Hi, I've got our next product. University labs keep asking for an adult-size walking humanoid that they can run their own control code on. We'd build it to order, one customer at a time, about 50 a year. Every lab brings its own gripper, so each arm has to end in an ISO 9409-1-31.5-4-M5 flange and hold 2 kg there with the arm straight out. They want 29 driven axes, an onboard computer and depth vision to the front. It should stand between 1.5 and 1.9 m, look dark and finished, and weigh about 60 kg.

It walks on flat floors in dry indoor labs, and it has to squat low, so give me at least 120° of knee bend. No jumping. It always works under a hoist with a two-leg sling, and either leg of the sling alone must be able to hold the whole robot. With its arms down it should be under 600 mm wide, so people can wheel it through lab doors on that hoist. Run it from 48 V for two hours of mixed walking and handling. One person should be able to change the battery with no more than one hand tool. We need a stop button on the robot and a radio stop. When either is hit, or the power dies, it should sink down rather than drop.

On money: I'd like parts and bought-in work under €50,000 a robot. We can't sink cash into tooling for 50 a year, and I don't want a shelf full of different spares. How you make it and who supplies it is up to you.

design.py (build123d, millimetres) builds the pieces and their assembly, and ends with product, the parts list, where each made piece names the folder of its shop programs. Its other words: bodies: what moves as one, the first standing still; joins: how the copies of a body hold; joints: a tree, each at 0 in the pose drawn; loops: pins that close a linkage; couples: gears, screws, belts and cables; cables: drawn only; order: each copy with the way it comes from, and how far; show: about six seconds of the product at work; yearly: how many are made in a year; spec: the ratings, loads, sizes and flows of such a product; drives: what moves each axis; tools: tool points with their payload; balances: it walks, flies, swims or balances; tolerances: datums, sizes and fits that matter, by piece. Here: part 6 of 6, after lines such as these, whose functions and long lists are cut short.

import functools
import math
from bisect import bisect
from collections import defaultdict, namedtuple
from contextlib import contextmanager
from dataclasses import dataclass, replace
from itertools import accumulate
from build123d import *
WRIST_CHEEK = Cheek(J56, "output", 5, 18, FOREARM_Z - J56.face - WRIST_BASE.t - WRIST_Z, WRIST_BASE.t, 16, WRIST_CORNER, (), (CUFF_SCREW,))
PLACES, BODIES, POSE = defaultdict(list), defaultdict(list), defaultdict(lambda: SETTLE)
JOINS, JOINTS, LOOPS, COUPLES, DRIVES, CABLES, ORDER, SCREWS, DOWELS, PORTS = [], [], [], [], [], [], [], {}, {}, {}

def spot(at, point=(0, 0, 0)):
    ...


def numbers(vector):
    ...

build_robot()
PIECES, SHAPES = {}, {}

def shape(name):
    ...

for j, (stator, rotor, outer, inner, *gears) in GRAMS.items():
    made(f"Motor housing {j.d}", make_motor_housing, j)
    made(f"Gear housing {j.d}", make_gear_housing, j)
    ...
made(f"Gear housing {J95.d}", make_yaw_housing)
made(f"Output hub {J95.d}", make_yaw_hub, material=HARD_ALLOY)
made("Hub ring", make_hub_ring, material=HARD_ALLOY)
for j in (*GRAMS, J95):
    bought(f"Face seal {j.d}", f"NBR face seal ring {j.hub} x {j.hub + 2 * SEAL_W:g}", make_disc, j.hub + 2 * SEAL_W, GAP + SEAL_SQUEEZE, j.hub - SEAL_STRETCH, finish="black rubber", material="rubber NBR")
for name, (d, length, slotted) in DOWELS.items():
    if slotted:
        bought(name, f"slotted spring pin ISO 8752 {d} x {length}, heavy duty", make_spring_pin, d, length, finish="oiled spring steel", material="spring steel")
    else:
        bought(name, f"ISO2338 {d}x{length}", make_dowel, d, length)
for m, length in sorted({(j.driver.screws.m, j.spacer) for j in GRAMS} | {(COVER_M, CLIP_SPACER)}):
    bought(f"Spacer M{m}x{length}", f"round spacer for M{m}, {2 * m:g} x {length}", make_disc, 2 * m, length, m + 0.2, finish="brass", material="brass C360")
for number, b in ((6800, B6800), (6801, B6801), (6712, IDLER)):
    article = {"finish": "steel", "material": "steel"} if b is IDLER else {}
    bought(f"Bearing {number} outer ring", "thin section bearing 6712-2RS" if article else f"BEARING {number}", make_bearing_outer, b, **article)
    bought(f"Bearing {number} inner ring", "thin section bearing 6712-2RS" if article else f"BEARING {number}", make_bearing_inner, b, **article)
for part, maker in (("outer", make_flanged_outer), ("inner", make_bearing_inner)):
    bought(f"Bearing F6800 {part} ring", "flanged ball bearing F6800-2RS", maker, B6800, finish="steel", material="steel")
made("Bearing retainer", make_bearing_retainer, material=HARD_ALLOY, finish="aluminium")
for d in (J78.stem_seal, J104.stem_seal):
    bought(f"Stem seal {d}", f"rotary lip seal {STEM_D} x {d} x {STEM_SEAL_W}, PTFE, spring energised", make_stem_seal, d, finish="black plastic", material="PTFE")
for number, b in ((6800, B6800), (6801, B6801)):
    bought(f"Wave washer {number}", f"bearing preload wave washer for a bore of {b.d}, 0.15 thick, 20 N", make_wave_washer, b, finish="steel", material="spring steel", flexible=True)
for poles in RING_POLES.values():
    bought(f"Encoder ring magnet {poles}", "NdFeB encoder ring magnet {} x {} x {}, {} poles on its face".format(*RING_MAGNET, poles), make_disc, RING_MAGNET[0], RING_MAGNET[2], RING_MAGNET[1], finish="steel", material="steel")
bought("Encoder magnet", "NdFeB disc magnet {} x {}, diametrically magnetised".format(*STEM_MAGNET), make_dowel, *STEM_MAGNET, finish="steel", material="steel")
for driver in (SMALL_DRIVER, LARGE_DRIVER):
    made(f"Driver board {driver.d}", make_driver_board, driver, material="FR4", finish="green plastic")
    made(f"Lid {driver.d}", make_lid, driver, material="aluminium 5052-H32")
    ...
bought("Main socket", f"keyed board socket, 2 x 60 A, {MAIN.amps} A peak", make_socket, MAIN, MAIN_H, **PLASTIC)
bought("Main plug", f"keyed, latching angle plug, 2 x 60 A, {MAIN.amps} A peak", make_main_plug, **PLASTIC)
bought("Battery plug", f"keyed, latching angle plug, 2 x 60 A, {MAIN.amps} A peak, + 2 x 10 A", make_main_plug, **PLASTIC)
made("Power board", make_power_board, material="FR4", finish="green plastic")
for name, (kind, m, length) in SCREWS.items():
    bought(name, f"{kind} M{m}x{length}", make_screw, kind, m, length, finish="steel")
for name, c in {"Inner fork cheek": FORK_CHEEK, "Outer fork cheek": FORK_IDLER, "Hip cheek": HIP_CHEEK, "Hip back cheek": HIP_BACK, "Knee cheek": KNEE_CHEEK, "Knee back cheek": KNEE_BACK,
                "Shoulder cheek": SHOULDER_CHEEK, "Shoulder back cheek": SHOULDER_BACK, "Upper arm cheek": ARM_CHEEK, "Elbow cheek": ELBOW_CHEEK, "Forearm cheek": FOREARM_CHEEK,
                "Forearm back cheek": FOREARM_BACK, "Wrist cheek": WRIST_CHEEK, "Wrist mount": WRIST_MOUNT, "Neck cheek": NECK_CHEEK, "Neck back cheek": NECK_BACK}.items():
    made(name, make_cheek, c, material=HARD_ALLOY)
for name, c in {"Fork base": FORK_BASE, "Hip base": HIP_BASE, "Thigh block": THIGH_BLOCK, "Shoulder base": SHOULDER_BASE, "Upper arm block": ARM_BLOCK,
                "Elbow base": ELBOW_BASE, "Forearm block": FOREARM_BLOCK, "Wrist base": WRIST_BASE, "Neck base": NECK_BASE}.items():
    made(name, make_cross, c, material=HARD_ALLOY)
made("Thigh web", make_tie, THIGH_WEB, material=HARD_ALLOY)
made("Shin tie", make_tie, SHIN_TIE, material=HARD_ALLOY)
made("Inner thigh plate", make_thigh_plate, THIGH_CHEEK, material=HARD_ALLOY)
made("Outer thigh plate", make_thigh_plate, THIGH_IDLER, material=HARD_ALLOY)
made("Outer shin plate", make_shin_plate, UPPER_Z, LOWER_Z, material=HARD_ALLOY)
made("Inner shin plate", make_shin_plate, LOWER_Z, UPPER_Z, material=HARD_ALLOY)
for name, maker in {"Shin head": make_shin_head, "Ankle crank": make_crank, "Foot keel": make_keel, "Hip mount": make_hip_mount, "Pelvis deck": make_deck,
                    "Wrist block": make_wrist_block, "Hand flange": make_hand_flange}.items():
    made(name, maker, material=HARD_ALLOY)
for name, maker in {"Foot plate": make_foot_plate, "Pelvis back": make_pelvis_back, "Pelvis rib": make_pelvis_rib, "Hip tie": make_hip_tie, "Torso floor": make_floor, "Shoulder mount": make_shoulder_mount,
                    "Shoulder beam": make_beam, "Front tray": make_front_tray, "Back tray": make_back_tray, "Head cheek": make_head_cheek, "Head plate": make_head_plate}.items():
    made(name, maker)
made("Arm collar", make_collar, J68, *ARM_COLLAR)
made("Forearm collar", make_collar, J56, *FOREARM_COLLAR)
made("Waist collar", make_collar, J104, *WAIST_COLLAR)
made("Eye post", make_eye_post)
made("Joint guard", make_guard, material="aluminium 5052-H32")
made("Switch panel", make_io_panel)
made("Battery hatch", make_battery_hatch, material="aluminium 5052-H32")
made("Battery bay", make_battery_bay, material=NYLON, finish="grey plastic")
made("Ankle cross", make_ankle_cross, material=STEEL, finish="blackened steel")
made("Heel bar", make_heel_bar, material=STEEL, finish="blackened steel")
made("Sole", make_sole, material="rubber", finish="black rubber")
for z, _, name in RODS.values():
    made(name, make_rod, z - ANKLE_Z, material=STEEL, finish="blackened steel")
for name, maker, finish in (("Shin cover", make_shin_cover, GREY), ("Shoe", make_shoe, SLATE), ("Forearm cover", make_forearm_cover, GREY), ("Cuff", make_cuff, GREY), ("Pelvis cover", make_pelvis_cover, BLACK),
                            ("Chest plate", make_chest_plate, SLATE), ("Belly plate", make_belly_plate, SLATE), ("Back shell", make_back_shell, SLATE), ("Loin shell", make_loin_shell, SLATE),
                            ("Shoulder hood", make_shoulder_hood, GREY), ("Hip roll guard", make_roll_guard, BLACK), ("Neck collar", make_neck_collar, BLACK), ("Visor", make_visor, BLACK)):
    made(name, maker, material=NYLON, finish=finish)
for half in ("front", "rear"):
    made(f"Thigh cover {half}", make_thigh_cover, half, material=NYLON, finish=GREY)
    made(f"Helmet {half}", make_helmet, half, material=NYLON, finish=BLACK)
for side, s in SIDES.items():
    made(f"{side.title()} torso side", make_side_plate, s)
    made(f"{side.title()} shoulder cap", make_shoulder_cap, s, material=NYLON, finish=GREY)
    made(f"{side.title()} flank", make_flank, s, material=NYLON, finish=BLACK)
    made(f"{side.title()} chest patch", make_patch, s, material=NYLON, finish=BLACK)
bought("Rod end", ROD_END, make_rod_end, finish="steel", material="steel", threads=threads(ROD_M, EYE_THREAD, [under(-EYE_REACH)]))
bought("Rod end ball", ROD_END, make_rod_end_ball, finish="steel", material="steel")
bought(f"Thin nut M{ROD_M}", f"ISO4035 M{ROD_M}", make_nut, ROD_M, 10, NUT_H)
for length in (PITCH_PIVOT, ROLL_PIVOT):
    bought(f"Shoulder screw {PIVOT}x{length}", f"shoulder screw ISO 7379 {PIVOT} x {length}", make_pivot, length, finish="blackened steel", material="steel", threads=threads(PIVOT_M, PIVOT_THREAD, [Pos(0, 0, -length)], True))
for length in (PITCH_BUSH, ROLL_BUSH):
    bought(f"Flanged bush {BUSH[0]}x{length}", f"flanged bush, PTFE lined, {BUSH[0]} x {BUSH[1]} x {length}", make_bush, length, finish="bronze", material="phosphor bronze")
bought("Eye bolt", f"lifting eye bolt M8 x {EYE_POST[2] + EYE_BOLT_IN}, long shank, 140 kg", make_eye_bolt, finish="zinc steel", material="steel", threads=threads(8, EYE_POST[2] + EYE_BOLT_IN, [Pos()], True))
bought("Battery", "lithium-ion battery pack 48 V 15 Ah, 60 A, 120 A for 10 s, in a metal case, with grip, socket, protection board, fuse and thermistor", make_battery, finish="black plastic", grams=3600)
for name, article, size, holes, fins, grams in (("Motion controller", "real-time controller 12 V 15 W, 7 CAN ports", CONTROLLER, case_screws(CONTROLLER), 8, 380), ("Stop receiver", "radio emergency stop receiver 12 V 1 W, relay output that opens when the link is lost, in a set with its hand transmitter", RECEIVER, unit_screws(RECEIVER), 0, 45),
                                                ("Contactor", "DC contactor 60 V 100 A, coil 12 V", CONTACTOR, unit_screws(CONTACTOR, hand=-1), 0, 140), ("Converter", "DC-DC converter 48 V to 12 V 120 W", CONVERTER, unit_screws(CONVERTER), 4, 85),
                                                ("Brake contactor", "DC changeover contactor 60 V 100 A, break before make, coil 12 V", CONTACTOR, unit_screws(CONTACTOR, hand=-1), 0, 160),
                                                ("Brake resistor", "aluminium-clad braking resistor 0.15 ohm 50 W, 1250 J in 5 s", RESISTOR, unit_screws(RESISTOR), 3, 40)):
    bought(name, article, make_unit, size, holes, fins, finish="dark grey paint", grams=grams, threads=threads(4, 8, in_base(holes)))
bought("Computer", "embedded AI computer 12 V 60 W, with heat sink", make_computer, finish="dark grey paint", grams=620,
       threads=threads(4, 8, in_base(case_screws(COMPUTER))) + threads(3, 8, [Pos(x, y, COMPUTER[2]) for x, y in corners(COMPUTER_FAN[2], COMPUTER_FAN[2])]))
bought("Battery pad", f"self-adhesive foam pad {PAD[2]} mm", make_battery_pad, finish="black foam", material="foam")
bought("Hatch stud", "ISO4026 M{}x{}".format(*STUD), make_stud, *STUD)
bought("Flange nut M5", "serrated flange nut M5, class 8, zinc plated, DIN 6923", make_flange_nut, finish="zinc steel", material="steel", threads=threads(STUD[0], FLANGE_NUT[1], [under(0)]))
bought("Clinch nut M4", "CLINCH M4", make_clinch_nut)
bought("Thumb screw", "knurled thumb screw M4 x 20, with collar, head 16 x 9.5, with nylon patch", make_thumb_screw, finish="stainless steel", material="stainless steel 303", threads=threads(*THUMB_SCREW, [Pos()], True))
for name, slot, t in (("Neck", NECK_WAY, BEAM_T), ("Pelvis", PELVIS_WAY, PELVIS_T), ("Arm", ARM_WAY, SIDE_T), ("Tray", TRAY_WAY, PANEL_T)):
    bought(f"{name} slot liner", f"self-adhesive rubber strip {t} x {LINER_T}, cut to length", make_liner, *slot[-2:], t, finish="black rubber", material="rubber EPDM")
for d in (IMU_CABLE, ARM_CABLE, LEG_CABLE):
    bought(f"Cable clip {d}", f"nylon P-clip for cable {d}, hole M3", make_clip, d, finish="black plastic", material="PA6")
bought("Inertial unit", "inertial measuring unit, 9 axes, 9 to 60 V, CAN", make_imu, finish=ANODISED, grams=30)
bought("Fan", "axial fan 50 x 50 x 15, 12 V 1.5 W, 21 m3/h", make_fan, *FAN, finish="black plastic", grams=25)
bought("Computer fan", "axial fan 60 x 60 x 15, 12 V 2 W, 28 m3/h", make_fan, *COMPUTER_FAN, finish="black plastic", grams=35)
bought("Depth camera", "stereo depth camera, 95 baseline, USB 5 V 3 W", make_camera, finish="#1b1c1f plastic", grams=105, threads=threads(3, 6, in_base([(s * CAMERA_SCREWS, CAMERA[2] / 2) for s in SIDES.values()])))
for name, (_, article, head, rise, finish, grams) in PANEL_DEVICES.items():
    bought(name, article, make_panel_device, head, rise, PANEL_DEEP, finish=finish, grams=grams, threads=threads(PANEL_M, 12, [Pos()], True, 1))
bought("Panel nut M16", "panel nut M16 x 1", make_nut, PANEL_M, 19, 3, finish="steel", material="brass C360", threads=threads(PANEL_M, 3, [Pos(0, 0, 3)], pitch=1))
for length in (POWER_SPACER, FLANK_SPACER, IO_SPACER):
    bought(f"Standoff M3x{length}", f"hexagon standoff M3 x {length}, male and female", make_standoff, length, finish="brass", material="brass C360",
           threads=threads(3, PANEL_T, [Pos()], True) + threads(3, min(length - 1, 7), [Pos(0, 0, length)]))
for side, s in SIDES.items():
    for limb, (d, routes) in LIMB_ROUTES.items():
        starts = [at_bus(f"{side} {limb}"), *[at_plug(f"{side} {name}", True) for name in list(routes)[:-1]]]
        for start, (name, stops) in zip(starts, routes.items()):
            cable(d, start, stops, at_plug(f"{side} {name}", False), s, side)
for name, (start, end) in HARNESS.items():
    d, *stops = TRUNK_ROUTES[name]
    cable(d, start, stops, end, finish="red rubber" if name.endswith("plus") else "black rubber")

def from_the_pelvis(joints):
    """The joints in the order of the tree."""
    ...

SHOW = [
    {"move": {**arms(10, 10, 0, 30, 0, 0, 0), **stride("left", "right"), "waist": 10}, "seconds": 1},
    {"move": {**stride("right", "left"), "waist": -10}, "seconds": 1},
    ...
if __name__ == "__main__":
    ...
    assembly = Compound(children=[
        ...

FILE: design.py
        PLACES["Chest plate"][0] * shape("Chest plate"),  # Chest plate-1
        PLACES["Belly plate"][0] * shape("Belly plate"),  # Belly plate-1
        PLACES["Back shell"][0] * shape("Back shell"),  # Back shell-1
        PLACES["Loin shell"][0] * shape("Loin shell"),  # Loin shell-1
        *[at * shape("Shoulder hood") for at in PLACES["Shoulder hood"]],  # Shoulder hood
        *[at * shape("Hip roll guard") for at in PLACES["Hip roll guard"]],  # Hip roll guard
        PLACES["Neck collar"][0] * shape("Neck collar"),  # Neck collar-1
        PLACES["Visor"][0] * shape("Visor"),  # Visor-1
        *[at * shape("Thigh cover front") for at in PLACES["Thigh cover front"]],  # Thigh cover front
        PLACES["Helmet front"][0] * shape("Helmet front"),  # Helmet front-1
        *[at * shape("Thigh cover rear") for at in PLACES["Thigh cover rear"]],  # Thigh cover rear
        PLACES["Helmet rear"][0] * shape("Helmet rear"),  # Helmet rear-1
        PLACES["Left torso side"][0] * shape("Left torso side"),  # Left torso side-1
        PLACES["Left shoulder cap"][0] * shape("Left shoulder cap"),  # Left shoulder cap-1
        PLACES["Left flank"][0] * shape("Left flank"),  # Left flank-1
        PLACES["Left chest patch"][0] * shape("Left chest patch"),  # Left chest patch-1
        PLACES["Right torso side"][0] * shape("Right torso side"),  # Right torso side-1
        PLACES["Right shoulder cap"][0] * shape("Right shoulder cap"),  # Right shoulder cap-1
        PLACES["Right flank"][0] * shape("Right flank"),  # Right flank-1
        PLACES["Right chest patch"][0] * shape("Right chest patch"),  # Right chest patch-1
        *[at * shape("Rod end") for at in PLACES["Rod end"]],  # Rod end
        *[at * shape("Rod end ball") for at in PLACES["Rod end ball"]],  # Rod end ball
        *[at * shape("Thin nut M6") for at in PLACES["Thin nut M6"]],  # Thin nut M6
        *[at * shape("Shoulder screw 8x10") for at in PLACES["Shoulder screw 8x10"]],  # Shoulder screw 8x10
        *[at * shape("Shoulder screw 8x12") for at in PLACES["Shoulder screw 8x12"]],  # Shoulder screw 8x12
        *[at * shape("Flanged bush 8x5.5") for at in PLACES["Flanged bush 8x5.5"]],  # Flanged bush 8x5.5
        *[at * shape("Flanged bush 8x7.5") for at in PLACES["Flanged bush 8x7.5"]],  # Flanged bush 8x7.5
        *[at * shape("Eye bolt") for at in PLACES["Eye bolt"]],  # Eye bolt
        PLACES["Battery"][0] * shape("Battery"),  # Battery-1
        PLACES["Motion controller"][0] * shape("Motion controller"),  # Motion controller-1
        PLACES["Stop receiver"][0] * shape("Stop receiver"),  # Stop receiver-1
        PLACES["Contactor"][0] * shape("Contactor"),  # Contactor-1
        PLACES["Converter"][0] * shape("Converter"),  # Converter-1
        PLACES["Brake contactor"][0] * shape("Brake contactor"),  # Brake contactor-1
        PLACES["Brake resistor"][0] * shape("Brake resistor"),  # Brake resistor-1
        PLACES["Computer"][0] * shape("Computer"),  # Computer-1
        *[at * shape("Battery pad") for at in PLACES["Battery pad"]],  # Battery pad
        *[at * shape("Hatch stud") for at in PLACES["Hatch stud"]],  # Hatch stud
        *[at * shape("Flange nut M5") for at in PLACES["Flange nut M5"]],  # Flange nut M5
        *[at * shape("Clinch nut M4") for at in PLACES["Clinch nut M4"]],  # Clinch nut M4
        *[at * shape("Thumb screw") for at in PLACES["Thumb screw"]],  # Thumb screw
        *[at * shape("Neck slot liner") for at in PLACES["Neck slot liner"]],  # Neck slot liner
        PLACES["Pelvis slot liner"][0] * shape("Pelvis slot liner"),  # Pelvis slot liner-1
        *[at * shape("Arm slot liner") for at in PLACES["Arm slot liner"]],  # Arm slot liner
        PLACES["Tray slot liner"][0] * shape("Tray slot liner"),  # Tray slot liner-1
        PLACES["Cable clip 4"][0] * shape("Cable clip 4"),  # Cable clip 4-1
        *[at * shape("Cable clip 5.5") for at in PLACES["Cable clip 5.5"]],  # Cable clip 5.5
        *[at * shape("Cable clip 7.5") for at in PLACES["Cable clip 7.5"]],  # Cable clip 7.5
        PLACES["Inertial unit"][0] * shape("Inertial unit"),  # Inertial unit-1
        *[at * shape("Fan") for at in PLACES["Fan"]],  # Fan
        PLACES["Computer fan"][0] * shape("Computer fan"),  # Computer fan-1
        PLACES["Depth camera"][0] * shape("Depth camera"),  # Depth camera-1
        PLACES["Main switch"][0] * shape("Main switch"),  # Main switch-1
        PLACES["Start button"][0] * shape("Start button"),  # Start button-1
        PLACES["Stop button"][0] * shape("Stop button"),  # Stop button-1
        PLACES["Charge socket"][0] * shape("Charge socket"),  # Charge socket-1
        *[at * shape("Panel nut M16") for at in PLACES["Panel nut M16"]],  # Panel nut M16
        *[at * shape("Standoff M3x16") for at in PLACES["Standoff M3x16"]],  # Standoff M3x16
        *[at * shape("Standoff M3x30") for at in PLACES["Standoff M3x30"]],  # Standoff M3x30
        *[at * shape("Standoff M3x45") for at in PLACES["Standoff M3x45"]],  # Standoff M3x45
    ])

# A cross plate's dowel holes are drilled and reamed through those of the plates that are screwed to it, and these pieces stay together as a set
REAMED_SETS = {"Shin head": ["Inner shin plate", "Outer shin plate", "Knee cheek", "Knee back cheek"], "Thigh block": ["Inner thigh plate", "Outer thigh plate"], "Hip base": ["Hip cheek", "Hip back cheek"],
               "Fork base": ["Inner fork cheek", "Outer fork cheek"], "Hip mount": ["Pelvis deck"], "Upper arm block": ["Upper arm cheek"], "Elbow base": ["Elbow cheek"],
               "Wrist base": ["Wrist cheek"], "Wrist block": ["Wrist mount"], "Hand flange": ["Wrist cheek"]}

product = {
    "name": "Full-size humanoid robot, 29 axes",
    "yearly": 50,
    "pieces": PIECES,
    "bodies": dict(BODIES),
    "joins": JOINS,
    "tolerances": {"together": [[cross, plate] for cross, plates in REAMED_SETS.items() for plate in plates]},
    "joints": from_the_pelvis(JOINTS),
    "loops": LOOPS,
    "couples": COUPLES,
    "drives": DRIVES,
    "tools": [{"on": name, "at": numbers(spot(at, (0, 0, WRIST_CHEEK.cross))), "payload_kg": 2} for name, at in (("Hand flange-1", PLACES["Hand flange"][0]), ("Hand flange-2", PLACES["Hand flange"][1]))],
    "balances": True,  # without power it hangs by its eye bolts
    # Battery 48 V 15 Ah, 60 A, 120 A for 10 s, with its own fuse and protection board and a keyed plug
    # Motor bus 48 V: battery, contactor, brake contactor, main plug, power board. There it is fused into six chains of plugged cables, each with its own CAN pair to the controller and 120 ohms at both ends:
    #   each leg 40 A on 4 mm2: hip roll, hip pitch, hip yaw, knee, upper and lower ankle (driver boards 54); the blade fuse bears 60 A for some seconds
    #   waist 40 A on 4 mm2: waist (board 54)
    #   each arm 15 A on 1.5 mm2: shoulder pitch and roll (boards 54); arm twist, elbow, forearm twist, wrist pitch and roll (boards 40)
    #   neck 7 A on 0.75 mm2: neck yaw and pitch (boards 40)
    # Each motor plugs its three phases and its thermistor into the board in its cap, which carries both of its encoders. No joint has a brake.
    #   Board 54 gives 40 A peak: 6.6 N m from motor 85 x 23 at 0.165 N m/A, so 215 N m at the joint; 77 N m take 14 A. Board 40 gives 8 A peak.
    #   A stalled joint draws only its copper loss from the bus; the controller keeps each chain under its fuse, and all together under the battery's rating.
    # Logic rail 48 V, fuse 3 A: battery, main switch, converter. Rail 12 V 10 A, fused: computer and its fan 7 A (draws 5.2), controller and inertial unit 2 A (1.3), two fans 1 A (0.3), stop chain and both coils 2 A (0.9).
    # The computer feeds the depth camera over USB (5 V 0.6 A) and talks to the controller over the network cable. The inertial unit has a lead and a CAN port of its own on the controller.
    # Stop chain: both contacts of the stop button, the radio receiver's relay, and a relay that Start latches. It feeds the coils of both contactors and switches the precharge (22 ohms, fuse 0.5 A);
    #   the controller reads it and the bus voltage, and closes brake contactor, precharge and contactor in turn. After a stop nothing moves until Start is pressed.
    # Braking current goes back into the battery. Without current in its coil (Stop, radio, main switch, flat battery) the brake contactor lays the bus on the brake resistor:
    #   every motor still joined to the bus then brakes through its bridge's diodes, with no supply or signal; a chain cut off by its fuse or a torn plug does not. Under the robot's weight the knees give way at 40 to 100 degrees a second.
    # Walking and handling take 330 W on average (drives 250, logic 80): 690 Wh of the battery's 720 last 2.1 hours.
    "cables": CABLES,
    "order": ORDER,
    "show": SHOW,
    "spec": {"grams": 60000, "volts": 48, "run_hours": 2},
}
